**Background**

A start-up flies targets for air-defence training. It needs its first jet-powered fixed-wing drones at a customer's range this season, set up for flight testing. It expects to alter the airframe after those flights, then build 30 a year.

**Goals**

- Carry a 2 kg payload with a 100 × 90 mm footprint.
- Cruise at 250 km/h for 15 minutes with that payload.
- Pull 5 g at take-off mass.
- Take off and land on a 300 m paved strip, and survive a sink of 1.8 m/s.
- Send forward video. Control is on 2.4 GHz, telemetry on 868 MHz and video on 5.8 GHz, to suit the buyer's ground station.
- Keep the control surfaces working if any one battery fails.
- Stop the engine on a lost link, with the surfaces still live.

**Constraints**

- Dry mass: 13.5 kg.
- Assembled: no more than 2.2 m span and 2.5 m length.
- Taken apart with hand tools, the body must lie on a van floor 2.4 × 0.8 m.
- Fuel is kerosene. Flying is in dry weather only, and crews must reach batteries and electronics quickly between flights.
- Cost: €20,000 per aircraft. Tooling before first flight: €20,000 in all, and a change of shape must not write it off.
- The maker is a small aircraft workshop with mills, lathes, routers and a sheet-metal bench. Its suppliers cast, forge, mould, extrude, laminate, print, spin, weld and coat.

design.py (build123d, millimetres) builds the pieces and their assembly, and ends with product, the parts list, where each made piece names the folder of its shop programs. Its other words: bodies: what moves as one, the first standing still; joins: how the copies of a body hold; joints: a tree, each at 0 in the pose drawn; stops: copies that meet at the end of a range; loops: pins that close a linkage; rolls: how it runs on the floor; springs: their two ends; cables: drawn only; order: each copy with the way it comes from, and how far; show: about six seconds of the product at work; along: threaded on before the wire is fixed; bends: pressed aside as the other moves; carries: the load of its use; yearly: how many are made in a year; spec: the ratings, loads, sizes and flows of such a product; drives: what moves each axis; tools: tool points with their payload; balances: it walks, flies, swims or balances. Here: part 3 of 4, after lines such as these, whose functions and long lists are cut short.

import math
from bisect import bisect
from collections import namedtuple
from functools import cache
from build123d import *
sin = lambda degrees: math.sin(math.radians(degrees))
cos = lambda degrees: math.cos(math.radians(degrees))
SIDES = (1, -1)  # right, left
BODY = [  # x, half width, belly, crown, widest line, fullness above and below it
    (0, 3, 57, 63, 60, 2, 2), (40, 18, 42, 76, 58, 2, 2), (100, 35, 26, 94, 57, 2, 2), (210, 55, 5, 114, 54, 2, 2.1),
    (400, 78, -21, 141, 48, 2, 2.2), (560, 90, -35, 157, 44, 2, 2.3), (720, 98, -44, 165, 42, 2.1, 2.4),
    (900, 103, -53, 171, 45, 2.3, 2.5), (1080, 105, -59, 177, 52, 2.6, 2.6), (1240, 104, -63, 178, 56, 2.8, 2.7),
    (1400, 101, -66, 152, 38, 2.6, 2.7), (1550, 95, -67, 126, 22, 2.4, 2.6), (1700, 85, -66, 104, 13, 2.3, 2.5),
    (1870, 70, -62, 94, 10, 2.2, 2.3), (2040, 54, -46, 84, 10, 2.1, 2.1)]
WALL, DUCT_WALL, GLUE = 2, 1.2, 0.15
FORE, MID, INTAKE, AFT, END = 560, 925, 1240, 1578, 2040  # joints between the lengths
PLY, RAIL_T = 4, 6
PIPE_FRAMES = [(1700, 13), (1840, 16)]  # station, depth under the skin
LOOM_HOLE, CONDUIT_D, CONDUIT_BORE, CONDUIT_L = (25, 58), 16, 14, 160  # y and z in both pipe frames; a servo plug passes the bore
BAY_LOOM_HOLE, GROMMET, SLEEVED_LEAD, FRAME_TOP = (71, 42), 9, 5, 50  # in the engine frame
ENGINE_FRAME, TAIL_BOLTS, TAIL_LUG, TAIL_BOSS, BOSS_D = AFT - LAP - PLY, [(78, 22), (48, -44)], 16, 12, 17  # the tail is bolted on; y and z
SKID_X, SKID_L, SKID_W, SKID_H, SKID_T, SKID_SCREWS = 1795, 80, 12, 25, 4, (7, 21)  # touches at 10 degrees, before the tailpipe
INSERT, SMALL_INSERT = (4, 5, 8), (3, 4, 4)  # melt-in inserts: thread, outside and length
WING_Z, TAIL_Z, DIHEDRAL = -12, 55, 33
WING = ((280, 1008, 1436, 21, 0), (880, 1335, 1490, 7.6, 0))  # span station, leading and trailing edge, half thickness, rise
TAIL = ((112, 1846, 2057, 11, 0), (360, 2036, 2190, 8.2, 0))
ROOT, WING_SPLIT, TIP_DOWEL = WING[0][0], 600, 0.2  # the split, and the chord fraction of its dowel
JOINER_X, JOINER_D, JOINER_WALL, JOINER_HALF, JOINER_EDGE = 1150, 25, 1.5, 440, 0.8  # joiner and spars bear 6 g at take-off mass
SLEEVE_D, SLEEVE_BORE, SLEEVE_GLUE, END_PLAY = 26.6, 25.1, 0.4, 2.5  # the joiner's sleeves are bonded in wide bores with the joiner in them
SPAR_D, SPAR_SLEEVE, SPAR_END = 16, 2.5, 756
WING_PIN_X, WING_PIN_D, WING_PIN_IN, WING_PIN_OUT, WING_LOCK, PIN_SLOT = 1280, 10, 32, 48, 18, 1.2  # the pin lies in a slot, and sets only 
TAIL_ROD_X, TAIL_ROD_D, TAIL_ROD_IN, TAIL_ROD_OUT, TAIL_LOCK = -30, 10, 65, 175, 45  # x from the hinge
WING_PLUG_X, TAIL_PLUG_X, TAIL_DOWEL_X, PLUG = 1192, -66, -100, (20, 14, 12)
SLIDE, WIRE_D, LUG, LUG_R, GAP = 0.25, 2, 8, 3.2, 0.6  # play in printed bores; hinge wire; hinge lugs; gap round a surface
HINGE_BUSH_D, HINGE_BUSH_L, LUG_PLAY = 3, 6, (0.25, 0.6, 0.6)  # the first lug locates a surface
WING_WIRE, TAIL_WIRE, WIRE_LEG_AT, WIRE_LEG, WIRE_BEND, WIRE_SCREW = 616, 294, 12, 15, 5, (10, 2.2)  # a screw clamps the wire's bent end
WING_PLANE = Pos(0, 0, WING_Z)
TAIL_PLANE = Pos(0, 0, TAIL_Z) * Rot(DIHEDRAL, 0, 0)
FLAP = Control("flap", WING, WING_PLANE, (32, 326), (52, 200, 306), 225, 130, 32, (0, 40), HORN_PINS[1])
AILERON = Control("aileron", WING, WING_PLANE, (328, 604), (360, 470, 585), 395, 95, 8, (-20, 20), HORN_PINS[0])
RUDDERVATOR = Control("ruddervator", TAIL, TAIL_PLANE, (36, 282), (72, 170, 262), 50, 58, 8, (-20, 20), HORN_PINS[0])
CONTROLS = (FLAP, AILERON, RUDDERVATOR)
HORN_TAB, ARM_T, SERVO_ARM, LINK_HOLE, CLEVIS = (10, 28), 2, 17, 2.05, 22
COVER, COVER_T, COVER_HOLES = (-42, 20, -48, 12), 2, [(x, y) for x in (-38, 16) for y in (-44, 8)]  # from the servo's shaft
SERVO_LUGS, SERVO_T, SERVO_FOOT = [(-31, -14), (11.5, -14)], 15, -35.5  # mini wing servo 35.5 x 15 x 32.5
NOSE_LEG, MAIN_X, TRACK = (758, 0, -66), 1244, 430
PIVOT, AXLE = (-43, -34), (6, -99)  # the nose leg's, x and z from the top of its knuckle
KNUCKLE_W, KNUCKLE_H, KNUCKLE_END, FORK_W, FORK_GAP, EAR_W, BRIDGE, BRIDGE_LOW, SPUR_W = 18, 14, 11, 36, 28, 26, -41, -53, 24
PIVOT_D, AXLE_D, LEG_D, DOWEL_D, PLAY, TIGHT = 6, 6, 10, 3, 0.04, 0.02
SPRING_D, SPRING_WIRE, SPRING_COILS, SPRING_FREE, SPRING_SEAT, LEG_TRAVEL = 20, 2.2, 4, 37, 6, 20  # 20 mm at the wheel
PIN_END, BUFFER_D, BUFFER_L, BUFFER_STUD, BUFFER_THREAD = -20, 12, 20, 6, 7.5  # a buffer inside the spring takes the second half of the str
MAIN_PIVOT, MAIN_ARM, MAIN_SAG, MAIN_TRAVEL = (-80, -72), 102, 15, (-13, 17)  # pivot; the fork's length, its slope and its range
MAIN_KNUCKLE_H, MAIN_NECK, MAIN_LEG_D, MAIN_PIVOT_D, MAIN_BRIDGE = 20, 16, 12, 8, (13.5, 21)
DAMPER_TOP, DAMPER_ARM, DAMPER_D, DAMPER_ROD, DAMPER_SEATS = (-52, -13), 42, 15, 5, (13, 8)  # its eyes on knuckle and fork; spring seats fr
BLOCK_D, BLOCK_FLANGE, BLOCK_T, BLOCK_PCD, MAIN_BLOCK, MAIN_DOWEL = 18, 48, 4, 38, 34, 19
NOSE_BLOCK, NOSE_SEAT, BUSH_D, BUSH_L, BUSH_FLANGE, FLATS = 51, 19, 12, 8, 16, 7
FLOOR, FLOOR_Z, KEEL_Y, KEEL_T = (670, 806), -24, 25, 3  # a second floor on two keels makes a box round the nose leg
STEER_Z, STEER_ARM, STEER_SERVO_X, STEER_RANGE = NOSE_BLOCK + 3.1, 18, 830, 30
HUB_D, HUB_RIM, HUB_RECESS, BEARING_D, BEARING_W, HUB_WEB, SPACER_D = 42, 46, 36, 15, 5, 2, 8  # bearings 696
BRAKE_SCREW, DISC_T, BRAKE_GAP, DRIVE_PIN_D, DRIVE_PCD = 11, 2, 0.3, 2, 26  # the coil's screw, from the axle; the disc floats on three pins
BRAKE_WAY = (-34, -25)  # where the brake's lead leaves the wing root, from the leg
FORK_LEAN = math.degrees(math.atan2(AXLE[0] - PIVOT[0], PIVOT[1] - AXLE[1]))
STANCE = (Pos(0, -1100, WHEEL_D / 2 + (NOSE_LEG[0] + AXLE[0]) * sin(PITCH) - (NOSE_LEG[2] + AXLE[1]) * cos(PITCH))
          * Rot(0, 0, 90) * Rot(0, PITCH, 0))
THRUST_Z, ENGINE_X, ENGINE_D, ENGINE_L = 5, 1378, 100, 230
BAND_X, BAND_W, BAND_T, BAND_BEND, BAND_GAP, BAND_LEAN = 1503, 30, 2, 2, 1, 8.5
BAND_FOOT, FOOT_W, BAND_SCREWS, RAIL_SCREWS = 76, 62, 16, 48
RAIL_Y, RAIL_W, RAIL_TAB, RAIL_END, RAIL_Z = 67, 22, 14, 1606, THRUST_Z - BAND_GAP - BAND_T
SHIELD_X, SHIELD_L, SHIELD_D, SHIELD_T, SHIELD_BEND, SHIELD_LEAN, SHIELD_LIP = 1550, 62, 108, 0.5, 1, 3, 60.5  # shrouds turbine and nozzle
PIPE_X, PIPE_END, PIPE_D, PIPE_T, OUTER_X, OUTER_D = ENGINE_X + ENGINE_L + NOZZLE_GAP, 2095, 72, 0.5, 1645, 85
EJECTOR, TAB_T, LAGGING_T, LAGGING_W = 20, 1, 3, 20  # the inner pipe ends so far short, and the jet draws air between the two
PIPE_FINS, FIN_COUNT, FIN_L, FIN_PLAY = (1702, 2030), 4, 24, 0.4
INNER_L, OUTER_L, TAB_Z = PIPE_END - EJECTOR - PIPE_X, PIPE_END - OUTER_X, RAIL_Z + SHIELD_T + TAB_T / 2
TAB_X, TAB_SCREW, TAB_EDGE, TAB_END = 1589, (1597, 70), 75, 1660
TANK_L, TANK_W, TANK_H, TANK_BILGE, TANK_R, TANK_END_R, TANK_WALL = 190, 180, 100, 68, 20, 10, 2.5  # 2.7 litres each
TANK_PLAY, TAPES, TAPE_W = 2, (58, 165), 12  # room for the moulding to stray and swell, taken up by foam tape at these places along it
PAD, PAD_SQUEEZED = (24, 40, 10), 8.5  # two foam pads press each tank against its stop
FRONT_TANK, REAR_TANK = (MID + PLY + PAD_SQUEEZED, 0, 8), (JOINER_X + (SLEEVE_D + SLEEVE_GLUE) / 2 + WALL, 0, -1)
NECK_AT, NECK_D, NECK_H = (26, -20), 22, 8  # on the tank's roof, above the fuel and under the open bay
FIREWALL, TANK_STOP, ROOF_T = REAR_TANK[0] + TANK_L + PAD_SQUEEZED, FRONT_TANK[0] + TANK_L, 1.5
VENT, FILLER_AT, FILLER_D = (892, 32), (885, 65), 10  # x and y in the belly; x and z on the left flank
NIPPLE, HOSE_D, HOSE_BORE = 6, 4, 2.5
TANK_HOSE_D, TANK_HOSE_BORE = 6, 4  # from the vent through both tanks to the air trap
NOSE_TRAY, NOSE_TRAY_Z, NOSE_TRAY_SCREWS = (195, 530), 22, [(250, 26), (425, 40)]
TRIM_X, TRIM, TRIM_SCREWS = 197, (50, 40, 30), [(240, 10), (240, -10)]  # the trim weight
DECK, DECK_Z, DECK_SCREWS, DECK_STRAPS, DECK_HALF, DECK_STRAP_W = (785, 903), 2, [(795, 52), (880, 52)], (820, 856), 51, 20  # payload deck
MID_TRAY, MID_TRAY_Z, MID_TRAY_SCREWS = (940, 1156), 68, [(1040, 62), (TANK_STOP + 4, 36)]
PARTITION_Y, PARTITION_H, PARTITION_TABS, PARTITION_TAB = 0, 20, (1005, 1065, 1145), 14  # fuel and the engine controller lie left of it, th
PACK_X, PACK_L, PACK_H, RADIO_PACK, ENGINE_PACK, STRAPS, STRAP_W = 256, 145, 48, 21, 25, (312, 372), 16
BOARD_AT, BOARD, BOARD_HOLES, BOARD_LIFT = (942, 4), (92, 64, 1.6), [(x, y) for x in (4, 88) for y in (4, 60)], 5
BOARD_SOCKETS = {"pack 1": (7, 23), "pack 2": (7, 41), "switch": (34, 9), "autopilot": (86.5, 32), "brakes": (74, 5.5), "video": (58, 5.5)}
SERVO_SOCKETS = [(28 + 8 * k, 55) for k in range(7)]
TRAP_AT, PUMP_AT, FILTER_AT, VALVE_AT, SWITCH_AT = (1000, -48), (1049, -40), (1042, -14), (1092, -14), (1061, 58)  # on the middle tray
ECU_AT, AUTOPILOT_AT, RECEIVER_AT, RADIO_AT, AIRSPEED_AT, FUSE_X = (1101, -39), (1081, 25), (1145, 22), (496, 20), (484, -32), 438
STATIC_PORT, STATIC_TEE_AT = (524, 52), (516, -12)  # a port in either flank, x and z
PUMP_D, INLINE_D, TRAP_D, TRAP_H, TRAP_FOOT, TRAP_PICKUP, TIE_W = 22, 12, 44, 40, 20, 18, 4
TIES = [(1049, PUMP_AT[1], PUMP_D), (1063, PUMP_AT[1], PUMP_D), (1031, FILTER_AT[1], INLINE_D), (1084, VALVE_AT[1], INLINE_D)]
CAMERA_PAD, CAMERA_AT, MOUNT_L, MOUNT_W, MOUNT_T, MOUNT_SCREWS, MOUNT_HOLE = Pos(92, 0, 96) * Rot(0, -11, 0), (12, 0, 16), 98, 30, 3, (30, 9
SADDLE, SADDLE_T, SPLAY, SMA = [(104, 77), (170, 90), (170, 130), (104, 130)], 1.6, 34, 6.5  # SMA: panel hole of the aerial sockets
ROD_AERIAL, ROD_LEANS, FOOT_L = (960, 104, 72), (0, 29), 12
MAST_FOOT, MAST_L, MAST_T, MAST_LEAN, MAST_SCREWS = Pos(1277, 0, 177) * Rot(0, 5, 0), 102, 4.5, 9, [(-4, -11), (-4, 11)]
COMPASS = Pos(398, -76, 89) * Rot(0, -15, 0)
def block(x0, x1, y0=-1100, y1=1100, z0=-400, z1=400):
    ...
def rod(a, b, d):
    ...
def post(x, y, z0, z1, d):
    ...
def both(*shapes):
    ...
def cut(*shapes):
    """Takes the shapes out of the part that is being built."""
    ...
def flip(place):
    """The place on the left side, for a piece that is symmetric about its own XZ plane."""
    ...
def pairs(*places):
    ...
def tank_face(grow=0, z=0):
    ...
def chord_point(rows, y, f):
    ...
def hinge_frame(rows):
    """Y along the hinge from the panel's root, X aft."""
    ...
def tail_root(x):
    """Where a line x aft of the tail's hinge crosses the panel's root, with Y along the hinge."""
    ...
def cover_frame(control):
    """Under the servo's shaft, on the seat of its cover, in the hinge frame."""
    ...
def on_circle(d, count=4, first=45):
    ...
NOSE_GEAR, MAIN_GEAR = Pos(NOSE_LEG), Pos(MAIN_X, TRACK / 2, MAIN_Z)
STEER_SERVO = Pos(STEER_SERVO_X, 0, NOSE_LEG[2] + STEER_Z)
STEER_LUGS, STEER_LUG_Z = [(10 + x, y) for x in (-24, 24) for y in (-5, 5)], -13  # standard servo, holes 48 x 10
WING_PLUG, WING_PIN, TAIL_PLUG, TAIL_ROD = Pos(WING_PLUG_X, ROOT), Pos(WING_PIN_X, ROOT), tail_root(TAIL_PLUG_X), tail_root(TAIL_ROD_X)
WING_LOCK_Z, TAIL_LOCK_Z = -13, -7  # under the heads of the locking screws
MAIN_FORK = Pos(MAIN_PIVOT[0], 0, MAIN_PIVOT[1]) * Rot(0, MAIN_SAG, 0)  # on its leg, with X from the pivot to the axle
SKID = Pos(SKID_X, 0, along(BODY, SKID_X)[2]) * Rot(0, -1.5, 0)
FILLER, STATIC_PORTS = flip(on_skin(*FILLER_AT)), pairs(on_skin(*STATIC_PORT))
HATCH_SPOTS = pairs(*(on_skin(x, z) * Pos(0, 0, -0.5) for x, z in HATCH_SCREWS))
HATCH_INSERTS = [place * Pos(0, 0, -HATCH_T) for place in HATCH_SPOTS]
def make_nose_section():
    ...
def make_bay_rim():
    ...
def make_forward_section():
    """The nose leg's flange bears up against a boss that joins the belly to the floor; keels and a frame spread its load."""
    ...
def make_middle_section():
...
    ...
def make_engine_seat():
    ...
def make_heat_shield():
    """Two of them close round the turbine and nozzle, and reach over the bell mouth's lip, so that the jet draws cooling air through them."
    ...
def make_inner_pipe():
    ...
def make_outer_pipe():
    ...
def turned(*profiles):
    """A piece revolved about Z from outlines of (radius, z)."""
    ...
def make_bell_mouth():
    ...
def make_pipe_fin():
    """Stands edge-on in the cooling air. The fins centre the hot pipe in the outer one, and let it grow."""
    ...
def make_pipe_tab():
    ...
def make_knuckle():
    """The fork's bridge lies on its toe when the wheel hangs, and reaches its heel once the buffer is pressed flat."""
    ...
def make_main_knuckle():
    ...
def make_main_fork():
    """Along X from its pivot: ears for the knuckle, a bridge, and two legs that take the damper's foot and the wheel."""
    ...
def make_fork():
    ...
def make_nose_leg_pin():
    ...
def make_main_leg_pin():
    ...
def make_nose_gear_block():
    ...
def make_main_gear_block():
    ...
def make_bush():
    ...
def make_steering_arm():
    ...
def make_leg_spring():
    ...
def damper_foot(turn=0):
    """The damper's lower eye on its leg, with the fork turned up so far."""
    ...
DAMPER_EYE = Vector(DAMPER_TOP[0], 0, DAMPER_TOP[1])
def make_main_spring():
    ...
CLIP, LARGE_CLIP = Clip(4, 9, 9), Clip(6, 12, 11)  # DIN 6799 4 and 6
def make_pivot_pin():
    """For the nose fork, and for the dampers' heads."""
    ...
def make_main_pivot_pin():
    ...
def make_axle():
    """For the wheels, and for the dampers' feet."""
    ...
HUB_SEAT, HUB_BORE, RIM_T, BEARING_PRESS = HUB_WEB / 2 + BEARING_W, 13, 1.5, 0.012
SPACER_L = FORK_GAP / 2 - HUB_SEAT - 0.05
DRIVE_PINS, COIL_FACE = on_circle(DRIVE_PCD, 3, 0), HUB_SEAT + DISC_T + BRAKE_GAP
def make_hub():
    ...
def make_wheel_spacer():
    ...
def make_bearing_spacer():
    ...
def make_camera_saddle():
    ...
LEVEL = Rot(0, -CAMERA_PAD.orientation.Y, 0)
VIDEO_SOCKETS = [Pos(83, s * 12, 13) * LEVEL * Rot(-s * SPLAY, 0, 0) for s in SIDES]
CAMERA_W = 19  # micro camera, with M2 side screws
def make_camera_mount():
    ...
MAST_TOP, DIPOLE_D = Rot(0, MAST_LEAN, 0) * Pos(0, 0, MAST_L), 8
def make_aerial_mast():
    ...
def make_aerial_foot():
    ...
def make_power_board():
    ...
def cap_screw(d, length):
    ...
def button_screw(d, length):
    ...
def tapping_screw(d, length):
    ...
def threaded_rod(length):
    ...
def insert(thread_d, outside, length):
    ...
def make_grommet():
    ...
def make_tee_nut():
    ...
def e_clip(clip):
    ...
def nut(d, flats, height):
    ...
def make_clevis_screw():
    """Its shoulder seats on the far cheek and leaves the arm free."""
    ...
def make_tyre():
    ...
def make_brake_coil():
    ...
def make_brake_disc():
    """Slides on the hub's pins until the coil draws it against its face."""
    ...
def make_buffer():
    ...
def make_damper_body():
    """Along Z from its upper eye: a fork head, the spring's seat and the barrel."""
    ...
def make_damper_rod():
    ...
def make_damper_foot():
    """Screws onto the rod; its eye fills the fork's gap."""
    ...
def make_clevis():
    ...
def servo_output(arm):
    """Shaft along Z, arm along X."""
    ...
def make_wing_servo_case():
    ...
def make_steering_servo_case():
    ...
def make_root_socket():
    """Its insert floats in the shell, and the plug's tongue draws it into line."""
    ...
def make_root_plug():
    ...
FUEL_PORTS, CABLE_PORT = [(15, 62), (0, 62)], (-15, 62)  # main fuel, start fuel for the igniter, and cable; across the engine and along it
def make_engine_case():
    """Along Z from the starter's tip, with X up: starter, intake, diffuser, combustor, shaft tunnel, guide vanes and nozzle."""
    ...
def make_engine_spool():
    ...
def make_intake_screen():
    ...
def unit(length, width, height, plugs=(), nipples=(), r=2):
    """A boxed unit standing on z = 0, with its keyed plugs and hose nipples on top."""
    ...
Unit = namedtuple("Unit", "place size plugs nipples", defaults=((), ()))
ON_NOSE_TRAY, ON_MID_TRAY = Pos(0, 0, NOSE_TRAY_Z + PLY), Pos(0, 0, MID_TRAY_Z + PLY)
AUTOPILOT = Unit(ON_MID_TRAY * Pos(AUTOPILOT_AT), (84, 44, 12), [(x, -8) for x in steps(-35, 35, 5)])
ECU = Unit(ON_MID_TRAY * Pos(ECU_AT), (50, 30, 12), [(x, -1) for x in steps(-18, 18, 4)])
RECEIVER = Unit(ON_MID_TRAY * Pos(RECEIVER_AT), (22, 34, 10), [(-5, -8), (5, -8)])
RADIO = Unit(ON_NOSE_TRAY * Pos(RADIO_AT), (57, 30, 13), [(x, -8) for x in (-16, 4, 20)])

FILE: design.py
AIRSPEED = Unit(ON_NOSE_TRAY * Pos(AIRSPEED_AT), (26, 18, 10), [(8, 0)], [(-8, -4), (-8, 4)])
STATIC_TEE = Unit(ON_NOSE_TRAY * Pos(STATIC_TEE_AT), (16, 18, 6), [], [(-4, 0), (4, 5), (4, -5)])
SWITCH = Unit(ON_MID_TRAY * Pos(SWITCH_AT), (26, 18, 10), [(4, -4)])
FUSES = [Unit(ON_NOSE_TRAY * Pos(FUSE_X, s * (ENGINE_PACK + RADIO_PACK) / 2), (36, 14, 14), [(-12, 0), (12, 0)]) for s in (*SIDES, 0)]
SOLENOIDS = Unit(Pos(1393, -RAIL_Y, RAIL_Z), (34, 20, 16), [(0, 0)], [(-11, 0), (11, -5), (11, 5)])  # inlet, main fuel and start fuel


def boxed(box):
    return unit(*box.size, box.plugs, box.nipples)


def inline(d, length, *extras):
    """A round unit that lies along X on z = 0."""
    with BuildPart() as piece:
        add(rod((-length / 2, 0, d / 2), (length / 2, 0, d / 2), d))
        chamfer(piece.edges().filter_by(GeomType.CIRCLE), 1)
        add(list(extras))
    return piece.part


def make_pump():
    return inline(PUMP_D, 50, *(post(-17, s * 5, 15, PUMP_D + 7, 4) for s in SIDES))


def make_fuel_filter():
    return inline(INLINE_D, 32, rod((-22, 0, 6), (22, 0, 6), HOSE_D)).cut(rod((-23, 0, 6), (23, 0, 6), HOSE_BORE), rod((-12, 0, 6), (12, 0, 6), 8))


def make_hand_valve():
    return inline(INLINE_D, 28, rod((-20, 0, 6), (20, 0, 6), HOSE_D), post(2, 0, 6, 16, 7), block(-2, 16, -2, 2, 15, 20)).cut(rod((-21, 0, 6), (21, 0, 6), HOSE_BORE))


def make_air_trap():
    """The pump draws from its centre, which stays under the fuel in every attitude."""
    with BuildPart() as piece:
        add(turned([(0, -PLY), (TRAP_FOOT / 2, -PLY), (TRAP_FOOT / 2, 0), (TRAP_D / 2, 0), (TRAP_D / 2, TRAP_H - 6), (TRAP_D / 2 - 6, TRAP_H), (2, TRAP_H), (2, TRAP_H + 6), (0, TRAP_H + 6)]))
        add([rod((10, 8, 28), (28, 8, 28), TANK_HOSE_D), post(-9, -6, TRAP_H - 1, TRAP_H + NIPPLE, HOSE_D)])  # inlet, filler
        cut(post(0, 0, 1.5, TRAP_H - 6, TRAP_D - 3))
        add(post(0, 0, TRAP_PICKUP, TRAP_H, HOSE_D))
        cut(post(0, 0, 9, TRAP_H + 7, HOSE_BORE), rod((10, 8, 28), (29, 8, 28), TANK_HOSE_BORE), post(-9, -6, 9, TRAP_H + 7, HOSE_BORE))
    return piece.part


def make_tank_stopper():
    """On the neck's rim, at the size to which its screw swells it: the neck squeezes the rubber by 15%."""
    with BuildPart() as piece:
        add([post(0, 0, 0, 4, NECK_D + 6), post(0, 0, -NECK_H, 1, NECK_D + 1.5), *(post(0, s * 6, 0, 4 + NIPPLE, TANK_HOSE_D) for s in SIDES)])
        cut(*both(post(0, 6, -NECK_H - 1, 5 + NIPPLE, TANK_HOSE_BORE)))
    return piece.part


def make_filler():
    """Its valve opens only while the filling nozzle is in it."""
    return turned([(HOSE_BORE / 2, -14), (HOSE_BORE / 2, -20), (HOSE_D / 2, -20), (HOSE_D / 2, -14), (FILLER_D / 2, -14), (FILLER_D / 2, 0), (8, 0), (8, 0.8), (7, 1.5),
                   (3, 1.5), (3, -6), (0, -6), (0, -14)])


def band(face, width, thick):
    """A strap or tie, along X, drawn tight round that outline."""
    with BuildPart() as piece:
        with BuildSketch(Plane.YZ):
            add(Face(face.outer_wire().offset_2d(thick)))
            add(face, mode=Mode.SUBTRACT)
        extrude(amount=width / 2, both=True)
    return piece.part


def make_pack_strap():
    return band(Face.make_rect(2 * PACKS_HALF, PACK_H + PLY, Plane((0, (PACK_H - PLY) / 2, 0))), STRAP_W, 1.5)


def make_payload_strap():
    """Drawn tight round the empty deck."""
    return band(Face.make_rect(2 * DECK_HALF, PLY, Plane((0, PLY / 2, 0))), DECK_STRAP_W, 1.5)


def make_tank_tape():
    """At the thickness to which a cradle squeezes it."""
    return band(tank_face(), TAPE_W, TANK_PLAY)


def cable_tie(d):
    sides = Wire.make_polygon([(-d / 2, d / 2), (-d / 2, -PLY), (d / 2, -PLY), (d / 2, d / 2)], close=False)
    return band(Face(Wire([*sides.edges(), Edge.make_three_point_arc((d / 2, d / 2), (0, d), (-d / 2, d / 2))])), TIE_W, 1)


def make_main_switch():
    with BuildPart() as piece:
        add([boxed(SWITCH), block(-11, -7, -6, -1, 9, 15)])
    return piece.part


def make_camera():
    with BuildPart() as piece:
        add(block(-10, 10, -CAMERA_W / 2, CAMERA_W / 2, -CAMERA_W / 2, CAMERA_W / 2))
        fillet(piece.edges().filter_by(Axis.X), 2)
        add([rod((-16, 0, 0), (-9, 0, 0), 14), rod((-25, 0, 0), (-13, 0, 0), 22)])
        cut(rod((-26, 0, 0), (-24, 0, 0), 16), *both(rod((0, 5, 0), (0, 11, 0), 2)))
    return piece.part


def make_video_transmitter():
    with BuildPart() as piece:
        add(unit(34, 29, 26))
        cut(*(block(-12, 2, y - 1, y + 1, 22, 27) for y in (-11, -7, 7, 11)))  # cooling ribs
    return piece.part


def make_video_aerial():
    with BuildPart() as piece:
        add(turned([(0, -6), (SMA / 2, -6), (SMA / 2, 0), (4.2, 0), (4.2, 9), (1.8, 13), (1.8, 62), (7, 65), (8.5, 67), (8.5, 78), (6, 81), (0, 81)]))
        cut(*(Rot(0, 0, a) * block(2, 10, 2, 10, 67.5, 77.5) for a in (0, 90, 180, 270)))  # open between its four lobes
    return piece.part


def make_rod_aerial():
    """Its socket along Z, its rod along X."""
    with BuildPart() as piece:
        add([post(0, 0, -6, 0, SMA), post(0, 0, 0, 24, 10), Solid.make_cone(4.2, 3.4, 137, Plane((0, 0, 19), z_dir=(1, 0, 0)))])
    return piece.part


def make_dipole():
    return turned([(0, -36), (2.5, -36), (DIPOLE_D / 2, -30), (DIPOLE_D / 2, 30), (2.5, 36), (0, 36)])


# ================================================================ where everything sits, in airframe stations
def spot(place, *offset):
    return (place * Pos(*offset)).position if offset else place.position


def heading(place, *way):
    return spot(place, *way) - place.position


def axes(origin, x, z):
    return Plane(origin, x, z).location


def sided(place):
    """Both places of a piece that points along Y and is symmetric about its own XY plane."""
    return [place, flip(place) * Rot(180, 0, 0)]


def station(x):
    return Plane.YZ.offset(x).location


ALONG_Y, UPSIDE_DOWN = Rot(-90, 0, 0), Rot(180, 0, 0)
WING_HINGE, TAIL_HINGE = WING_PLANE * hinge_frame(WING), TAIL_PLANE * hinge_frame(TAIL)
HINGES = pairs(*(c.plane * hinge_frame(c.rows) for c in CONTROLS))
COVERS = pairs(*(c.plane * hinge_frame(c.rows) * cover_frame(c) for c in CONTROLS))
SURFACES = [(f"{side} {c.name}", c, s) for c in CONTROLS for side, s in zip(("right", "left"), SIDES)]
HINGE_BUSHES = [hinge * Pos(0, s * v - HINGE_BUSH_L / 2) * ALONG_Y for hinge, (_, c, s) in zip(HINGES, SURFACES) for v in bushes(c)]
WING_SERVO = axes((0, 0, SERVO_T / 2), (-1, 0, 0), (0, 1, 0))  # on its cover


def linkage(control):
    """A servo's arm, and the clevises on the arm and on the horn, for the right side."""
    hinge = control.plane * hinge_frame(control.rows)
    arm = hinge * cover_frame(control) * WING_SERVO * Rot(0, 0, -90 - control.lean)
    return arm, *clevises(spot(arm, SERVO_ARM, 0), spot(hinge, control.pin[0], control.horn, control.pin[1]), heading(hinge, 0, 1, 0))


def clevises(a, b, pin):
    return axes(a, b - a, pin), axes(b, a - b, pin)


STEER_OUTPUT, STEER_LEVER = STEER_SERVO * Rot(0, 0, 90), NOSE_GEAR * Pos(0, 0, STEER_Z) * Rot(0, 0, 90)
LINKS = [[mirror_or_not(place) for place in linkage(c)] for c in CONTROLS for mirror_or_not in (Location, flip)]
LINKS += [[STEER_OUTPUT, *clevises(spot(STEER_OUTPUT, STEER_ARM, 0), spot(STEER_LEVER, STEER_ARM, 0), (0, 0, 1))]]


def pushrod(k):
    """The place and the length of the threaded rod between the clevises of a link."""
    _, a, b = LINKS[k]
    span = (b.position - a.position).length
    length = 5 * int((span - CLEVIS - 1) / 5)
    return a * Pos((span + length) / 2, 0) * Rot(0, 90, 0), length


PUSHRODS = [pushrod(2 * k) for k in range(4)]  # flap, aileron, ruddervator, steering
LEGS, LEG_NAMES = [NOSE_GEAR, *pairs(MAIN_GEAR)], ("nose", "right", "left")


def across(x, z):
    """For a pin, with its clip on the left."""
    return Pos(x, 0, z) * Rot(90, 0, 0)


def on_mains(place):
    return pairs(MAIN_GEAR * place)


WHEELS = [NOSE_GEAR * axes((AXLE[0], 0, AXLE[1]), (-sin(FORK_LEAN), 0, cos(FORK_LEAN)), (0, -1, 0)), *on_mains(MAIN_FORK * axes((MAIN_ARM, 0, 0), (-1, 0, 0), (0, -1, 0)))]
PIVOTS, MAIN_PIVOTS = [NOSE_GEAR * across(*PIVOT), *on_mains(across(*DAMPER_TOP))], on_mains(across(*MAIN_PIVOT))
AXLES = [*WHEELS, *on_mains(MAIN_FORK * across(DAMPER_ARM, 0))]
DAMPERS = on_mains(axes(DAMPER_EYE, Vector(0, 1, 0).cross(damper_foot() - DAMPER_EYE), damper_foot() - DAMPER_EYE))
NOSE_BLOCK_AT = NOSE_GEAR * Pos(0, 0, 1)
BEARINGS = [wheel * Pos(0, 0, z) for wheel in WHEELS for z in (HUB_WEB / 2, -HUB_SEAT)]
GEAR_SCREWS = [leg * Pos(x, y, BLOCK_T) * UPSIDE_DOWN for leg in LEGS[1:] for x, y in on_circle(BLOCK_PCD)]
NOSE_NUTS = [Pos(NOSE_LEG[0] + x, y, FLOOR_Z) for x, y in on_circle(BLOCK_PCD)]
WASHER_T = 0.8  # ISO 7089 M4
TAIL_JOINT = [station(ENGINE_FRAME - TAIL_LUG) * Pos(s * y, z) for y, z in TAIL_BOLTS for s in SIDES]
INSERTS = [*GEAR_SCREWS, *(Pos(x, y, NOSE_TRAY_Z) for x, y in TRIM_SCREWS)]
WIRES = [*sided(WING_HINGE), *sided(TAIL_HINGE)]
WIRE_SCREWS = pairs(*(hinge * Pos(WIRE_SCREW[0], WIRE_LEG_AT - WIRE_D / 2, WIRE_SCREW[1]) * Rot(90, 0, 0) for hinge in (WING_HINGE, TAIL_HINGE)))
ENGINE = axes((ENGINE_X, 0, THRUST_Z), (0, 0, 1), (1, 0, 0))
RAILS = sided(Pos(0, RAIL_Y, RAIL_Z - RAIL_T / 2))
TEE_NUTS = [Pos(x, s * y, RAIL_Z - RAIL_T) for s in SIDES for x, y in ((BAND_X - RAIL_SCREWS / 2, RAIL_Y), (BAND_X + RAIL_SCREWS / 2, RAIL_Y), TAB_SCREW)]
CLAMP = Pos(BAND_X, 0, THRUST_Z)
on_pipe = lambda x: Pos(0, 0, THRUST_Z) * station(x)

TANKS = [Pos(FRONT_TANK), Pos(REAR_TANK)]
STOPPERS = [tank * Pos(*NECK_AT, TANK_H / 2 + NECK_H) for tank in TANKS]
FINS = [Pos(x, 0, THRUST_Z) * Rot(360 / FIN_COUNT * (k + 0.5), 0, 0) * Pos(0, PIPE_D / 2) for x in PIPE_FINS for k in range(FIN_COUNT)]
WING_LOCK_AT, TAIL_LOCK_AT = WING_PLANE * WING_PIN * Pos(0, -WING_LOCK, WING_LOCK_Z), TAIL_PLANE * TAIL_ROD * Pos(0, -TAIL_LOCK, TAIL_LOCK_Z)
ROOT_PLUGS = [*sided(WING_PLANE * WING_PLUG), *sided(TAIL_PLANE * TAIL_PLUG)]
PACKS = [ON_NOSE_TRAY * Pos(PACK_X + PACK_L / 2, s * (ENGINE_PACK + RADIO_PACK) / 2) for s in (*SIDES, 0)]
POWER_BOARD = ON_MID_TRAY * Pos(*BOARD_AT, BOARD_LIFT)
PUMP, FILTER, VALVE = (ON_MID_TRAY * Pos(at) for at in (PUMP_AT, FILTER_AT, VALVE_AT))
TRAP = ON_MID_TRAY * Pos(TRAP_AT) * Rot(0, 0, 30)
CAMERA, TRANSMITTER, SATELLITE = CAMERA_PAD * Pos(CAMERA_AT) * LEVEL, CAMERA_PAD * Pos(52, 0, MOUNT_T), COMPASS * Rot(90, 0, 0)
FOOT = axes(ROD_AERIAL, (0, 0, 1), (0, 1, 0))
ROD_AERIALS = [side(FOOT * Pos(0, 0, FOOT_L) * Rot(0, 0, lean)) for side, lean in zip((Location, flip), ROD_LEANS)]
PITOT, PITOT_L = Pos(0, 0, BODY[0][4]) * station(0), 48
TRAY_SCREWS = [Pos(x, y, z + PLY) for spots, z in ((NOSE_TRAY_SCREWS, NOSE_TRAY_Z), (DECK_SCREWS, DECK_Z)) for x, y in either_side(spots)]
GROMMETS = [station(ENGINE_FRAME) * Pos(s * BAY_LOOM_HOLE[0], BAY_LOOM_HOLE[1]) for s in SIDES]
CONDUIT_X = (PIPE_FRAMES[0][0] + PIPE_FRAMES[1][0] + PLY - CONDUIT_L) / 2


def fitted(part, *places):
    return [STANCE * place * part for place in places]


if __name__ == "__main__":
    HERE = Location()
    right_cover, left_cover, tapper = make_right_servo_cover(), make_left_servo_cover(), tapping_screw(2.9, 13)
    assembly = Compound(children=[
        *fitted(make_middle_section(), HERE),  # Middle section
        *fitted(make_engine_section(), HERE),  # Engine section
        *fitted(make_tail_section(), HERE),  # Tail section
        *fitted(make_forward_section(), HERE),  # Forward section
        *fitted(make_nose_section(), HERE),  # Nose section
        *fitted(make_right_wing_root(), HERE),  # Right wing root
        *fitted(make_left_wing_root(), HERE),  # Left wing root
        *fitted(make_bay_rim(), HERE),  # Bay rim
        *fitted(make_engine_hatch(), HERE),  # Engine hatch
        *fitted(insert(*SMALL_INSERT), *HATCH_INSERTS),  # Hatch insert
        *fitted(button_screw(3, 8), *HATCH_SPOTS),  # Hatch screw
        *fitted(make_tail_skid(), SKID),  # Tail skid
        *fitted(tapper, *(SKID * Pos(x, 0, 0.5 - SKID_T) * UPSIDE_DOWN for x in SKID_SCREWS)),  # Skid screw
        *fitted(cap_screw(4, 40), *(place * Pos(0, 0, -WASHER_T) * UPSIDE_DOWN for place in TAIL_JOINT)),  # Tail bolt
        *fitted(nut(4, 7, 5), *(place * Pos(0, 0, TAIL_LUG + PLY + TAIL_BOSS) for place in TAIL_JOINT)),  # Tail nut
        *fitted(tube(9, 4.3, WASHER_T), *NOSE_NUTS, *(place * UPSIDE_DOWN for place in TAIL_JOINT)),  # Washer
        *fitted(make_right_duct(), HERE),  # Right duct
        *fitted(make_left_duct(), HERE),  # Left duct
        *fitted(make_nose_frame(), station(FORE - PLY)),  # Nose frame
        *fitted(make_tank_frame(), station(MID)),  # Tank frame
        *fitted(make_firewall(), station(FIREWALL)),  # Firewall
        *fitted(make_engine_frame(), station(ENGINE_FRAME)),  # Engine frame
        *fitted(make_front_pipe_frame(), station(PIPE_FRAMES[0][0])),  # Front pipe frame
        *fitted(make_rear_pipe_frame(), station(PIPE_FRAMES[1][0])),  # Rear pipe frame
        *fitted(make_grommet(), *GROMMETS),  # Grommet
        *fitted(tube(CONDUIT_D, CONDUIT_BORE, CONDUIT_L), *(station(CONDUIT_X) * Pos(s * LOOM_HOLE[0], LOOM_HOLE[1]) for s in SIDES)),  # Conduit
        *fitted(make_right_inner_wing(), WING_PLANE),  # Right inner wing
        *fitted(make_left_inner_wing(), WING_PLANE),  # Left inner wing
        *fitted(make_right_outer_wing(), WING_HINGE),  # Right outer wing
        *fitted(make_left_outer_wing(), flip(WING_HINGE)),  # Left outer wing
        *fitted(make_right_tail_panel(), TAIL_HINGE),  # Right tail panel
        *fitted(make_left_tail_panel(), flip(TAIL_HINGE)),  # Left tail panel
        *fitted(make_wing_joiner(), WING_PLANE * Pos(JOINER_X, -JOINER_HALF) * ALONG_Y),  # Wing joiner
        *fitted(joiner_sleeve(2 * ROOT - 2), WING_PLANE * Pos(JOINER_X, 1 - ROOT) * ALONG_Y),  # Body sleeve
        *fitted(joiner_sleeve(JOINER_HALF - ROOT), *pairs(WING_PLANE * Pos(JOINER_X, ROOT + END_PLAY) * ALONG_Y)),  # Wing sleeve
        *fitted(tube(JOINER_D - 1, 0, END_PLAY), *pairs(WING_PLANE * Pos(JOINER_X, JOINER_HALF) * ALONG_Y)),  # Joiner pad
        *fitted(tube(SPAR_D, SPAR_D - 2, (SPAR_TO - SPAR_FROM).length), *pairs(WING_PLANE * axes(SPAR_FROM, (0, 0, 1), SPAR_WAY))),  # Spar
        *fitted(tube(5, 0, 20, 0.5), *pairs(WING_PLANE * SPLIT_DOWEL * Pos(0, -10) * ALONG_Y)),  # Wing dowel
        *fitted(tube(5, 0, 30, 0.5), *pairs(TAIL_PLANE * tail_root(TAIL_DOWEL_X) * Pos(0, -15) * ALONG_Y)),  # Tail dowel
        *fitted(make_wing_pin(), *sided(WING_PLANE * WING_PIN)),  # Wing pin
        *fitted(make_tail_rod(), *sided(TAIL_PLANE * TAIL_ROD)),  # Tail rod
        *fitted(button_screw(4, 20), *pairs(WING_LOCK_AT * UPSIDE_DOWN)),  # Wing lock screw
        *fitted(button_screw(3, 12), *pairs(TAIL_LOCK_AT * UPSIDE_DOWN)),  # Tail lock screw
        *fitted(make_root_socket(), *ROOT_PLUGS),  # Root socket
        *fitted(make_root_plug(), *ROOT_PLUGS),  # Root plug
        *fitted(make_right_flap(), HINGES[0]),  # Right flap
        *fitted(make_left_flap(), HINGES[1]),  # Left flap
        *fitted(make_right_aileron(), HINGES[2]),  # Right aileron
        *fitted(make_left_aileron(), HINGES[3]),  # Left aileron
        *fitted(make_right_ruddervator(), HINGES[4]),  # Right ruddervator
        *fitted(make_left_ruddervator(), HINGES[5]),  # Left ruddervator
        *fitted(make_wing_hinge_wire(), *WIRES[:2]),  # Wing hinge wire
        *fitted(make_tail_hinge_wire(), *WIRES[2:]),  # Tail hinge wire
        *fitted(tapping_screw(2.2, 9.5), *WIRE_SCREWS),  # Wire screw
        *fitted(tube(HINGE_BUSH_D, LINK_HOLE, HINGE_BUSH_L), *HINGE_BUSHES),  # Hinge bush
        *fitted(make_horn(), *(hinge * Pos(0, s * c.horn) for hinge, (_, c, s) in zip(HINGES, SURFACES))),  # Horn
        *fitted(right_cover, *COVERS[::2]),  # Right servo cover
        *fitted(left_cover, *COVERS[1::2]),  # Left servo cover
        *fitted(make_wing_servo_case(), *pairs(*(cover * WING_SERVO for cover in COVERS[::2]))),  # Wing servo case
        *fitted(servo_output(SERVO_ARM), *(link[0] for link in LINKS[:-1])),  # Wing servo output
        *fitted(tapping_screw(2.2, 6.5), *(c * Pos(x, s * y, SERVO_T / 2 + 1) for c, (*_, s) in zip(COVERS, SURFACES) for x, y in SERVO_LUGS)),  # Servo screw
        *fitted(tapping_screw(2.2, 6.5), *(c * Pos(x, s * y, -COVER_T) * UPSIDE_DOWN for c, (*_, s) in zip(COVERS, SURFACES) for x, y in COVER_HOLES)),  # Cover screw
        *fitted(make_clevis(), *(place for link in LINKS for place in link[1:])),  # Clevis
        *fitted(make_clevis_screw(), *(place for link in LINKS for place in link[1:])),  # Clevis screw
        *fitted(nut(3, 5.5, 1.5), *(place * Pos(CLEVIS, 0) * Rot(0, 90, 0) for link in LINKS for place in link[1:])),  # Lock nut
        *fitted(threaded_rod(PUSHRODS[0][1]), *pairs(PUSHRODS[0][0])),  # Flap pushrod
        *fitted(threaded_rod(PUSHRODS[1][1]), *pairs(PUSHRODS[1][0])),  # Aileron pushrod
        *fitted(threaded_rod(PUSHRODS[2][1]), *pairs(PUSHRODS[2][0])),  # Ruddervator pushrod
        *fitted(threaded_rod(PUSHRODS[3][1]), PUSHRODS[3][0]),  # Steering pushrod
        *fitted(make_steering_servo_case(), STEER_SERVO),  # Steering servo case
        *fitted(servo_output(STEER_ARM), STEER_OUTPUT),  # Steering servo output
        *fitted(tapping_screw(2.9, 9.5), *(STEER_SERVO * Pos(x, y, STEER_LUG_Z + 2.5) for x, y in STEER_LUGS)),  # Steering servo screw
        *fitted(make_steering_arm(), STEER_LEVER),  # Steering arm
        *fitted(tube(12, 4.3, 1), STEER_LEVER * Pos(0, 0, ARM_T / 2)),  # Arm washer
        *fitted(button_screw(4, 8), STEER_LEVER * Pos(0, 0, ARM_T / 2 + 1)),  # Arm screw
        *fitted(make_nose_gear_block(), NOSE_BLOCK_AT),  # Nose gear block
        *fitted(make_bush(), NOSE_BLOCK_AT, NOSE_BLOCK_AT * Pos(0, 0, NOSE_BLOCK) * UPSIDE_DOWN),  # Bush
        *fitted(make_main_gear_block(), *LEGS[1:]),  # Main gear block
        *fitted(button_screw(4, 30), *(NOSE_BLOCK_AT * Pos(x, y, NOSE_SEAT) * UPSIDE_DOWN for x, y in on_circle(BLOCK_PCD))),  # Nose gear bolt
        *fitted(nut(4, 7, 5), *(place * Pos(0, 0, WASHER_T) for place in NOSE_NUTS)),  # Nose gear nut
        *fitted(insert(*INSERT), *INSERTS),  # Insert
        *fitted(cap_screw(4, 12), *(place * Pos(0, 0, BLOCK_T) for place in GEAR_SCREWS)),  # Gear screw
        *fitted(make_nose_leg_pin(), NOSE_GEAR),  # Nose leg pin
        *fitted(make_main_leg_pin(), *LEGS[1:]),  # Main leg pin
        *fitted(tube(DOWEL_D, 0, BLOCK_D, 0.3), *pairs(MAIN_GEAR * Pos(0, -BLOCK_D / 2, MAIN_DOWEL) * ALONG_Y)),  # Block dowel
        *fitted(make_knuckle(), NOSE_GEAR),  # Knuckle
        *fitted(make_main_knuckle(), *LEGS[1:]),  # Main knuckle
        *fitted(tube(DOWEL_D, 0, KNUCKLE_W, 0.3), *(leg * Pos(0, -KNUCKLE_W / 2, -h / 2) * ALONG_Y for leg, h in zip(LEGS, (KNUCKLE_H, *[MAIN_KNUCKLE_H] * 2)))),  # Knuckle dowel
        *fitted(make_leg_spring(), NOSE_GEAR * Pos(0, 0, BRIDGE - SPRING_SEAT)),  # Leg spring
        *fitted(make_buffer(), NOSE_GEAR * Pos(0, 0, PIN_END)),  # Buffer
        *fitted(make_damper_body(), *DAMPERS),  # Damper body
        *fitted(make_damper_rod(), *DAMPERS),  # Damper rod
        *fitted(make_damper_foot(), *DAMPERS),  # Damper foot
        *fitted(make_main_spring(), *(damper * Pos(0, 0, DAMPER_SEATS[0]) for damper in DAMPERS)),  # Main spring
        *fitted(make_fork(), NOSE_GEAR),  # Fork
        *fitted(make_main_fork(), *on_mains(MAIN_FORK)),  # Main fork
        *fitted(make_pivot_pin(), *PIVOTS),  # Pivot pin
        *fitted(make_main_pivot_pin(), *MAIN_PIVOTS),  # Main pivot pin
        *fitted(make_axle(), *AXLES),  # Axle
        *fitted(e_clip(CLIP), *(pin * Pos(0, 0, grip / 2 + 0.1) for pins, grip in ((PIVOTS, EAR_W), (AXLES, FORK_W)) for pin in pins)),  # Clip
        *fitted(e_clip(LARGE_CLIP), *(pin * Pos(0, 0, FORK_W / 2 + 0.1) for pin in MAIN_PIVOTS)),  # Large clip
        *fitted(make_hub(), *WHEELS),  # Hub
        *fitted(make_tyre(), *WHEELS),  # Tyre
        *fitted(tube(BEARING_D, 9, BEARING_W, 0.3), *BEARINGS),  # Bearing outer ring
        *fitted(tube(8.9, AXLE_D, BEARING_W), *BEARINGS),  # Bearing inner ring
        *fitted(make_bearing_spacer(), *(wheel * Pos(0, 0, -HUB_WEB / 2) for wheel in WHEELS)),  # Bearing spacer
        *fitted(make_wheel_spacer(), *(wheel * Pos(0, 0, z) for wheel in WHEELS for z in (HUB_SEAT, -HUB_SEAT - SPACER_L))),  # Wheel spacer
        *fitted(make_brake_coil(), *WHEELS[1:]),  # Brake coil
        *fitted(make_brake_disc(), *WHEELS[1:]),  # Brake disc
        *fitted(tube(DRIVE_PIN_D, 0, 2 * HUB_SEAT + DISC_T, 0.2), *(wheel * Pos(x, y, -HUB_SEAT) for wheel in WHEELS[1:] for x, y in DRIVE_PINS)),  # Drive pin
        *fitted(button_screw(2.5, 8), *(wheel * Pos(BRAKE_SCREW, 0, FORK_W / 2) for wheel in WHEELS[1:])),  # Brake screw
        *fitted(make_engine_rail(), *RAILS),  # Engine rail
        *fitted(make_tee_nut(), *TEE_NUTS),  # Tee nut
        *fitted(make_engine_seat(), CLAMP * UPSIDE_DOWN),  # Engine seat
        *fitted(cap_screw(4, 10), *(CLAMP * Pos(x, y, -BAND_GAP) for x, y in SEAT_HOLES)),  # Rail screw
        *fitted(make_clamp_band(), CLAMP),  # Clamp band
        *fitted(cap_screw(4, 12), *(CLAMP * Pos(x, y, BAND_GAP + BAND_T) for x, y in BAND_HOLES)),  # Clamp screw
        *fitted(nut(4, 7, 5), *(CLAMP * Pos(x, y, -BAND_GAP - BAND_T) * UPSIDE_DOWN for x, y in BAND_HOLES)),  # Clamp nut
        *fitted(make_engine_case(), ENGINE),  # Engine case
        *fitted(make_engine_spool(), ENGINE),  # Engine spool
        *fitted(make_intake_screen(), ENGINE),  # Intake screen
        *fitted(make_inner_pipe(), on_pipe(PIPE_X)),  # Inner pipe
        *fitted(make_outer_pipe(), on_pipe(OUTER_X)),  # Outer pipe
        *fitted(tube(OUTER_D + 2 * LAGGING_T, OUTER_D + 0.1, LAGGING_W), *(on_pipe(x + (PLY - LAGGING_W) / 2) for x, _ in PIPE_FRAMES)),  # Lagging
        *fitted(make_bell_mouth(), on_pipe(PIPE_X - PIPE_T) * UPSIDE_DOWN),  # Bell mouth
        *fitted(make_pipe_fin(), *FINS),  # Pipe fin
        *fitted(make_pipe_tab(), *sided(Pos(0, 0, TAB_Z))),  # Pipe tab
        *fitted(make_heat_shield(), Pos(0, 0, TAB_Z) * UPSIDE_DOWN, Pos(0, 0, TAB_Z)),  # Heat shield
        *fitted(cap_screw(4, 8), *(Pos(x, y, RAIL_Z + TAB_T + 2 * SHIELD_T) for x, y in either_side([TAB_SCREW]))),  # Tab screw
        *fitted(make_tank(), *TANKS),  # Tank
        *fitted(make_tank_stopper(), *STOPPERS),  # Tank stopper
        *fitted(make_tank_pad(), *(station(x) * Pos(s * 48, tank[2] + 6) for x, tank in ((MID + PLY, FRONT_TANK), (FIREWALL - PAD[2], REAR_TANK)) for s in SIDES)),  # Tank pad
        *fitted(make_tank_tape(), *(tank * Pos(x, 0) for tank in TANKS for x in TAPES)),  # Tank tape
        *fitted(make_filler(), FILLER * Pos(0, 0, 0.5)),  # Filler
        *fitted(make_middle_tray(), Pos(0, 0, MID_TRAY_Z)),  # Middle tray
        *fitted(make_partition(), ON_MID_TRAY * Pos(0, PARTITION_Y) * Rot(90, 0, 0)),  # Partition
        *fitted(make_nose_tray(), Pos(0, 0, NOSE_TRAY_Z)),  # Nose tray
        *fitted(make_trim_weight(), ON_NOSE_TRAY),  # Trim weight
        *fitted(cap_screw(4, 40), *(ON_NOSE_TRAY * Pos(x, y, TRIM[2]) for x, y in TRIM_SCREWS)),  # Trim screw
        *fitted(make_payload_deck(), Pos(0, 0, DECK_Z)),  # Payload deck
        *fitted(make_payload_strap(), *(Pos(x, 0, DECK_Z) for x in DECK_STRAPS)),  # Payload strap
        *fitted(tapper, *TRAY_SCREWS),  # Tray screw
        *fitted(tapping_screw(2.2, 9.5), *(ON_MID_TRAY * Pos(at) for at in either_side(MID_TRAY_SCREWS))),  # Middle tray screw
        *fitted(make_air_trap(), TRAP),  # Air trap
        *fitted(make_pump(), PUMP),  # Fuel pump
        *fitted(make_fuel_filter(), FILTER),  # Fuel filter
        *fitted(make_hand_valve(), VALVE),  # Hand valve
        *fitted(cable_tie(PUMP_D), *(ON_MID_TRAY * Pos(x, y) for x, y, _ in TIES[:2])),  # Long tie
        *fitted(cable_tie(INLINE_D), *(ON_MID_TRAY * Pos(x, y) for x, y, _ in TIES[2:])),  # Short tie
        *fitted(boxed(SOLENOIDS), SOLENOIDS.place),  # Solenoid valves
        *fitted(boxed(ECU), ECU.place),  # Engine controller
        *fitted(boxed(AUTOPILOT), AUTOPILOT.place),  # Autopilot
        *fitted(boxed(RECEIVER), RECEIVER.place),  # Control receiver
        *fitted(boxed(RADIO), RADIO.place),  # Telemetry radio
        *fitted(boxed(AIRSPEED), AIRSPEED.place),  # Airspeed sensor
        *fitted(boxed(STATIC_TEE), STATIC_TEE.place),  # Static tee
        *fitted(tube(4, 2.5, PITOT_L), PITOT),  # Pitot tube
        *fitted(unit(84, 24, 14), SATELLITE),  # Satellite receiver
        *fitted(make_power_board(), POWER_BOARD),  # Power board
        *fitted(tube(6, 3.2, BOARD_LIFT), *(ON_MID_TRAY * Pos(at) for at in BOARD_SCREWS)),  # Board spacer
        *fitted(button_screw(3, 16), *(POWER_BOARD * Pos(x, y, BOARD[2]) for x, y in BOARD_HOLES)),  # Board screw
        *fitted(nut(3, 5.5, 4), *(Pos(x, y, MID_TRAY_Z) * UPSIDE_DOWN for x, y in BOARD_SCREWS)),  # Board nut
        *fitted(make_main_switch(), SWITCH.place),  # Main switch
        *fitted(boxed(FUSES[0]), *(fuse.place for fuse in FUSES)),  # Pack fuse
        *fitted(unit(PACK_L, RADIO_PACK, PACK_H), *PACKS[:2]),  # Radio pack
        *fitted(unit(PACK_L, ENGINE_PACK, PACK_H), PACKS[2]),  # Engine pack
        *fitted(make_pack_strap(), *(ON_NOSE_TRAY * Pos(x, 0) for x in STRAPS)),  # Pack strap
        *fitted(make_camera_saddle(), HERE),  # Camera saddle
        *fitted(make_camera_mount(), CAMERA_PAD),  # Camera mount
        *fitted(tapping_screw(2.9, 13), *(CAMERA_PAD * Pos(x, 0, MOUNT_T) for x in MOUNT_SCREWS)),  # Mount screw
        *fitted(make_camera(), CAMERA),  # Camera
        *fitted(cap_screw(2, 6), *pairs(CAMERA * Pos(0, CAMERA_W / 2 + 3) * ALONG_Y)),  # Camera screw
        *fitted(make_video_transmitter(), TRANSMITTER),  # Video transmitter
        *fitted(make_video_aerial(), *(CAMERA_PAD * socket for socket in VIDEO_SOCKETS)),  # Video aerial
        *fitted(make_aerial_mast(), MAST_FOOT),  # Aerial mast
        *fitted(tapper, *(MAST_FOOT * Pos(x, y, MAST_T) for x, y in MAST_SCREWS)),  # Mast screw
        *fitted(make_dipole(), MAST_FOOT * MAST_TOP * ALONG_Y),  # Dipole
        *fitted(make_aerial_foot(), *pairs(FOOT)),  # Aerial foot
        *fitted(make_rod_aerial(), *ROD_AERIALS),  # Rod aerial
    ])


# ================================================================ leads and hoses
def world(point):
    return [round(c, 3) for c in spot(STANCE, *point)]


def toward(*way):
    return [round(c, 5) for c in heading(STANCE, *(way[0] if len(way) == 1 else way))]


def cable(d, finish, *corners, last="airframe", riding=1):
    """A lead along those corners, each bent as wide as it has room. A bare number is a height: straight up from the start, or above the end.
    The last so many corners ride on the body 'last'."""
    corners = list(corners)
    for k, end in ((1, 0), (-2, -1)):
        if isinstance(corners[k], (int, float)):
            corners[k] = (*tuple(corners[end])[:2], corners[k])
    corners = [Vector(c) for c in corners]
    runs = [b - a for a, b in zip(corners, corners[1:])]
    needs = [0, *(math.tan(math.radians(a.get_angle(b) / 2)) for a, b in zip(runs, runs[1:])), 0]
    room = [(run.length - 1) / (p + q or 1) for run, p, q in zip(runs, needs, needs[1:])]
    through = [(corners[0], runs[0])]
    for k in range(1, len(runs)):
        back = min(min(room[k - 1], room[k]) * needs[k], 20)
        through += [(corners[k] - runs[k - 1].normalized() * back, runs[k - 1]), (corners[k] + runs[k].normalized() * back, runs[k])]
    through = [["airframe", world(p), toward(way.normalized())] for p, way in through + [(corners[-1], runs[-1])]]
    for point in through[1 - 2 * riding:]:
        point[0] = last
    return {"d": d, "finish": finish, "through": through}


def plug_of(box, k):
    return spot(box.place, *box.plugs[k], box.size[2] + NIPPLE)


def nipple_of(box, k):
    return spot(box.place, *box.nipples[k], box.size[2] + NIPPLE)


def on_board(at, dx=0):
    return spot(POWER_BOARD, at[0] + dx, at[1], BOARD[2])


def on_side(s, *points):
    return [Vector(x, s * y, z) for x, y, z in points]


def pack_lead(k):
    """From a pack to the plug on its fuse."""
    start, plug = spot(PACKS[k], PACK_L / 2, 0, PACK_H - 12), plug_of(FUSES[k], 0)
    return cable(POWER_LEAD, RED, start, (plug.X, plug.Y, start.Z), plug)

def servo_lead(control):
    """The last two corners of a lead into a wing servo, on the right side."""
    case = control.plane * hinge_frame(control.rows) * cover_frame(control) * WING_SERVO
    return spot(case, 7, 0, SERVO_FOOT - 13), spot(case, 7, 0, SERVO_FOOT)


def in_wing(y, dz=0):
    return spot(WING_PLANE, chord_point(WING, y, 0.43).X, y, dz)


RED, BLACK, WHITE, CLEAR, GAP_X = "red rubber", "black rubber", "light grey rubber", "#d9d4b8 rubber", MID_TRAY[1] + 4
LEAD, POWER_LEAD, COAX = 3, 3.5, 2
RIGHT_WING_PLUG, RIGHT_TAIL_PLUG = ROOT_PLUGS[0], ROOT_PLUGS[2]
SUPPLY = [
    *(pack_lead(k) for k in range(3)),
    cable(POWER_LEAD, RED, plug_of(FUSES[0], 1), 63, (505, 27, 63), (560, 52, 62), (760, 78, 80), (900, 66, 104), 104, on_board(BOARD_SOCKETS["pack 2"])),
    cable(POWER_LEAD, RED, plug_of(FUSES[1], 1), 84, (495, 8, 84), (560, 50, 70), (760, 74, 87), (900, 58, 110), 110, on_board(BOARD_SOCKETS["pack 1"])),
    cable(POWER_LEAD, RED, plug_of(FUSES[2], 1), 68, (490, -12, 68), (560, -50, 76), (760, -70, 96), (900, -72, 106), (1015, -76, 98), (1058, -56, 108), 110, plug_of(ECU, 1)),
    cable(POWER_LEAD, RED, on_board(BOARD_SOCKETS["switch"]), 104, (1040, 50, 104), 104, plug_of(SWITCH, 0)),
    cable(LEAD, WHITE, on_board(BOARD_SOCKETS["autopilot"]), 100, 100, plug_of(AUTOPILOT, 0)),
    cable(LEAD, RED, on_board(BOARD_SOCKETS["video"]), 118, (900, 50, 116), (760, 70, 93), (560, 47, 78), (400, 20, 100), (250, 10, 86), spot(CAMERA_PAD, MOUNT_HOLE, 0, -34),
          spot(CAMERA_PAD, MOUNT_HOLE, 0, 16), spot(TRANSMITTER, 17, 0, 21))]
SIGNALS = [
    cable(LEAD, WHITE, spot(SATELLITE, 10, 12, 7), spot(SATELLITE, 10, 34, 7), (400, -35, 112), (470, -35, 70), (560, -56, 58), (760, -80, 74), (895, -68, 98),
          (925, 3, 106), (1030, 3, 106), 107, plug_of(AUTOPILOT, 1)),
    cable(LEAD, WHITE, plug_of(AIRSPEED, 0), 56, (525, -42, 58), (560, -57, 53), (760, -82, 69), (901, -72, 93), (931, 3, 110), (1030, 3, 110), 111, plug_of(AUTOPILOT, 2)),
    cable(LEAD, WHITE, plug_of(RADIO, 0), 66, (510, -22, 66), (535, -36, 62), (560, -57, 48), (760, -84, 64), (907, -76, 88), (937, 3, 114), (1030, 3, 114), 116, plug_of(AUTOPILOT, 3)),
    cable(LEAD, BLACK, plug_of(AUTOPILOT, 4), 111, 111, plug_of(ECU, 2)),
    cable(LEAD, BLACK, plug_of(AUTOPILOT, 5), 101, 101, plug_of(RECEIVER, 0)),
    cable(LEAD, RED, plug_of(ECU, 0), 104, 104, spot(PUMP, 7, 0, PUMP_D)),
    cable(LEAD, BLACK, plug_of(ECU, 3), 116, (1150, -10, 116), (1200, -5, 112), (INTAKE - 10, -16, 70), (1345, -17, 66), (1385, -50, 66), 60, plug_of(SOLENOIDS, 0)),
    cable(POWER_LEAD, BLACK, plug_of(ECU, 4), 110, (1150, -3, 108), (1200, -1, 104), (INTAKE - 10, -10, 85), (1345, -10, 85), 85, spot(ENGINE, 56, *CABLE_PORT)),
    cable(LEAD, WHITE, spot(CAMERA, 10, 4, 2), spot(CAMERA, 15, 4, 2), spot(TRANSMITTER, -17, 4, 11)),
    *(cable(1.5, BLACK, spot(TRANSMITTER, 17, s * 9, 5), spot(CAMERA_PAD, 79, s * 9, 8)) for s in SIDES),
    cable(COAX, BLACK, plug_of(RECEIVER, 1), 102, (1185, 3, 100), (INTAKE - 10, 1, 84), (1266, 0, 84), spot(MAST_FOOT, 0, 0, -14), spot(MAST_FOOT, 0, 0, 0),
          spot(MAST_FOOT * MAST_TOP, 0, 0, -DIPOLE_D / 2)),
    cable(COAX, BLACK, plug_of(RADIO, 2), 54, (560, 57, 52), (760, 84, 70), (905, 79, 86), (945, 76, 116), 116, spot(FOOT, 0, 0, 5)),
    cable(COAX, BLACK, plug_of(RADIO, 1), 74, (528, -16, 80), (560, -46, 83), (760, -64, 103), (900, -70, 118), 120, spot(flip(FOOT), 0, 0, 5))]
SERVO_LEADS = [cable(LEAD, BLACK, on_board(SERVO_SOCKETS[0]), 96, (955, 62, 96), (910, 62, 92), (910, 44, -14), (870, 44, -28), spot(STEER_SERVO, 20, 40, -22), spot(STEER_SERVO, 20, 10, -22))]
for s, (flap, aileron, tail) in zip(SIDES, ((6, 5, 4), (2, 1, 3))):
    lane = lambda k: 111 + 4.5 * (6 - k)
    for k, y, z, dx in ((flap, 33, 12, -3), (aileron, 28, 16, 3)):
        SERVO_LEADS.append(cable(LEAD, BLACK, on_board(SERVO_SOCKETS[k]), lane(k), (1060, y + 6, lane(k)), *([(1100, y + 6, lane(k))] if s > 0 else []), *on_side(
            s, (GAP_X, y, lane(k)), (GAP_X, y, z), (GAP_X, 100, z), (1183 + dx, 195, WING_Z), (1183 + dx, 230, WING_Z), spot(RIGHT_WING_PLUG, dx, -34), spot(RIGHT_WING_PLUG, dx, -PLUG[1]))))
    SERVO_LEADS += [
        cable(LEAD, BLACK, *on_side(s, spot(RIGHT_WING_PLUG, -3, PLUG[1]), spot(RIGHT_WING_PLUG, -3, 30), in_wing(350, -2), in_wing(448, -2), *servo_lead(FLAP))),
        cable(LEAD, BLACK, *on_side(s, spot(RIGHT_WING_PLUG, 3, PLUG[1]), spot(RIGHT_WING_PLUG, 3, 30), in_wing(350, 1.5), in_wing(606, 1), *servo_lead(AILERON))),
        cable(SLEEVED_LEAD - 0.5, WHITE, on_board(SERVO_SOCKETS[tail]), lane(tail), (1080, 18 + 5 * s, lane(tail)), (1185, 13 + 5 * s, lane(tail)), (INTAKE - 12, 11 + 4 * s, 68), (1290, 11 + 4 * s, 68),
              *on_side(s, (1345, 22, 72), (1425, 40, 72), (1480, 71, 48), (AFT - 45, *BAY_LOOM_HOLE), (AFT + 20, *BAY_LOOM_HOLE), (CONDUIT_X - 22, *LOOM_HOLE),
                       (CONDUIT_X + CONDUIT_L + 10, *LOOM_HOLE), spot(RIGHT_TAIL_PLUG, 0, -62), spot(RIGHT_TAIL_PLUG, 0, -PLUG[1]))),
        cable(LEAD, BLACK, *on_side(s, spot(RIGHT_TAIL_PLUG, 0, PLUG[1]), spot(RIGHT_TAIL_PLUG, 0, 30), *servo_lead(RUDDERVATOR))),
        cable(LEAD, RED, on_board(BOARD_SOCKETS["brakes"], 2 * s), 96, *on_side(
            s, *([(1060, 38, 96), (GAP_X, 39, 96)] if s > 0 else [(1060, -7, 96), (1158, -5, 96), (1167, 8, 72), (1166, 39, 64)]), (GAP_X, 39, 26), (GAP_X, 104, 26), (1186, 150, 4), (1194, 178, 0), spot(MAIN_GEAR, *BRAKE_WAY, 26), spot(MAIN_GEAR, *BRAKE_WAY, -14),
            spot(MAIN_GEAR, MAIN_PIVOT[0] - 6, BRAKE_WAY[1], MAIN_PIVOT[1] + 24), spot(MAIN_GEAR * MAIN_FORK, 24, BRAKE_WAY[1], 12.5),
            spot(WHEELS[1], 0, -12.5, 28), spot(WHEELS[1], 0, -12.5, FORK_GAP / 2)), last=f"{LEG_NAMES[s]} fork", riding=3)]
NIPPLES = [[spot(stopper, 0, s * 6, 4 + NIPPLE) for s in SIDES] for stopper in STOPPERS]
HOSES = [
    cable(TANK_HOSE_D, "#b9d41e rubber", NIPPLES[0][0], 97, (908, -6, 97), (908, VENT[1], -4), (*VENT, -34), (*VENT, -70), (912, VENT[1], -126)),
    cable(TANK_HOSE_D, CLEAR, NIPPLES[0][1], 101, (990, -7, 101), (1150, -8, 101), 97, NIPPLES[1][0]),
    cable(TANK_HOSE_D, CLEAR, NIPPLES[1][1], 102, (1140, -20, 102), spot(TRAP, 46, 8, 28), spot(TRAP, 28, 8, 28)),
    cable(HOSE_D, CLEAR, spot(FILLER, 0, 0, -19.5), spot(FILLER, 0, 0, -44), (890, -50, 134), 134, spot(TRAP, -9, -6, TRAP_H + NIPPLE)),
    cable(HOSE_D, CLEAR, spot(TRAP, 0, 0, TRAP_H + NIPPLE), 133, 133, spot(PUMP, -17, -5, PUMP_D + 7)),
    cable(HOSE_D, CLEAR, spot(PUMP, -17, 5, PUMP_D + 7), 118, spot(FILTER, -38, 0, 46), spot(FILTER, -38, 0, 6), spot(FILTER, -22, 0, 6)),
    cable(HOSE_D, CLEAR, spot(FILTER, 22, 0, 6), spot(VALVE, -20, 0, 6)),
    cable(HOSE_D, CLEAR, spot(VALVE, 20, 0, 6), (1150, VALVE_AT[1], 78), (1180, -5, 78), (1300, -5, 78), (1335, -14, 78), (1358, -36, 78), 66, nipple_of(SOLENOIDS, 0)),
    *(cable(HOSE_D, CLEAR, nipple_of(SOLENOIDS, k), 86, 86, spot(ENGINE, 56, *port)) for k, port in enumerate(FUEL_PORTS, 1)),
    *(cable(TANK_HOSE_D, CLEAR, spot(neck, 0, -6, -NECK_H), spot(neck, 0, -6, -45), spot(neck, 90, 20, -101), spot(neck, 145, 20, -101)) for neck in STOPPERS),  # weighted pickups
    cable(3, WHITE, spot(PITOT, 0, 0, PITOT_L), (140, 0, 60), (200, -8, 64), (255, -40, 62), (410, -41, 62), 62, nipple_of(AIRSPEED, 0)),
    cable(HOSE_D, WHITE, nipple_of(STATIC_TEE, 0), 56, 56, nipple_of(AIRSPEED, 1)),
    *(cable(HOSE_D, WHITE, spot(port, 0, 0, -WALL - NIPPLE), spot(port, 0, 0, -30), 51, nipple_of(STATIC_TEE, k)) for k, port in enumerate(STATIC_PORTS, 1))]


# ================================================================ the product
ORANGE, GREY_INSIDE, BRIGHT = "#ff3c14 paint", "dark grey plastic", "aluminium"
UP, DOWN, FRONT, REAR, RIGHT, LEFT = (0, 0, 1), (0, 0, -1), (-1, 0, 0), (1, 0, 0), (0, 1, 0), (0, -1, 0)


def made(material, finish, *names, **more):
    return {name: {"folder": name.lower().replace(" ", "_"), "material": material, "finish": finish, **more} for name in names}


def bought(what, *names, **more):
    return {name: {"bought": what, **more} for name in names}
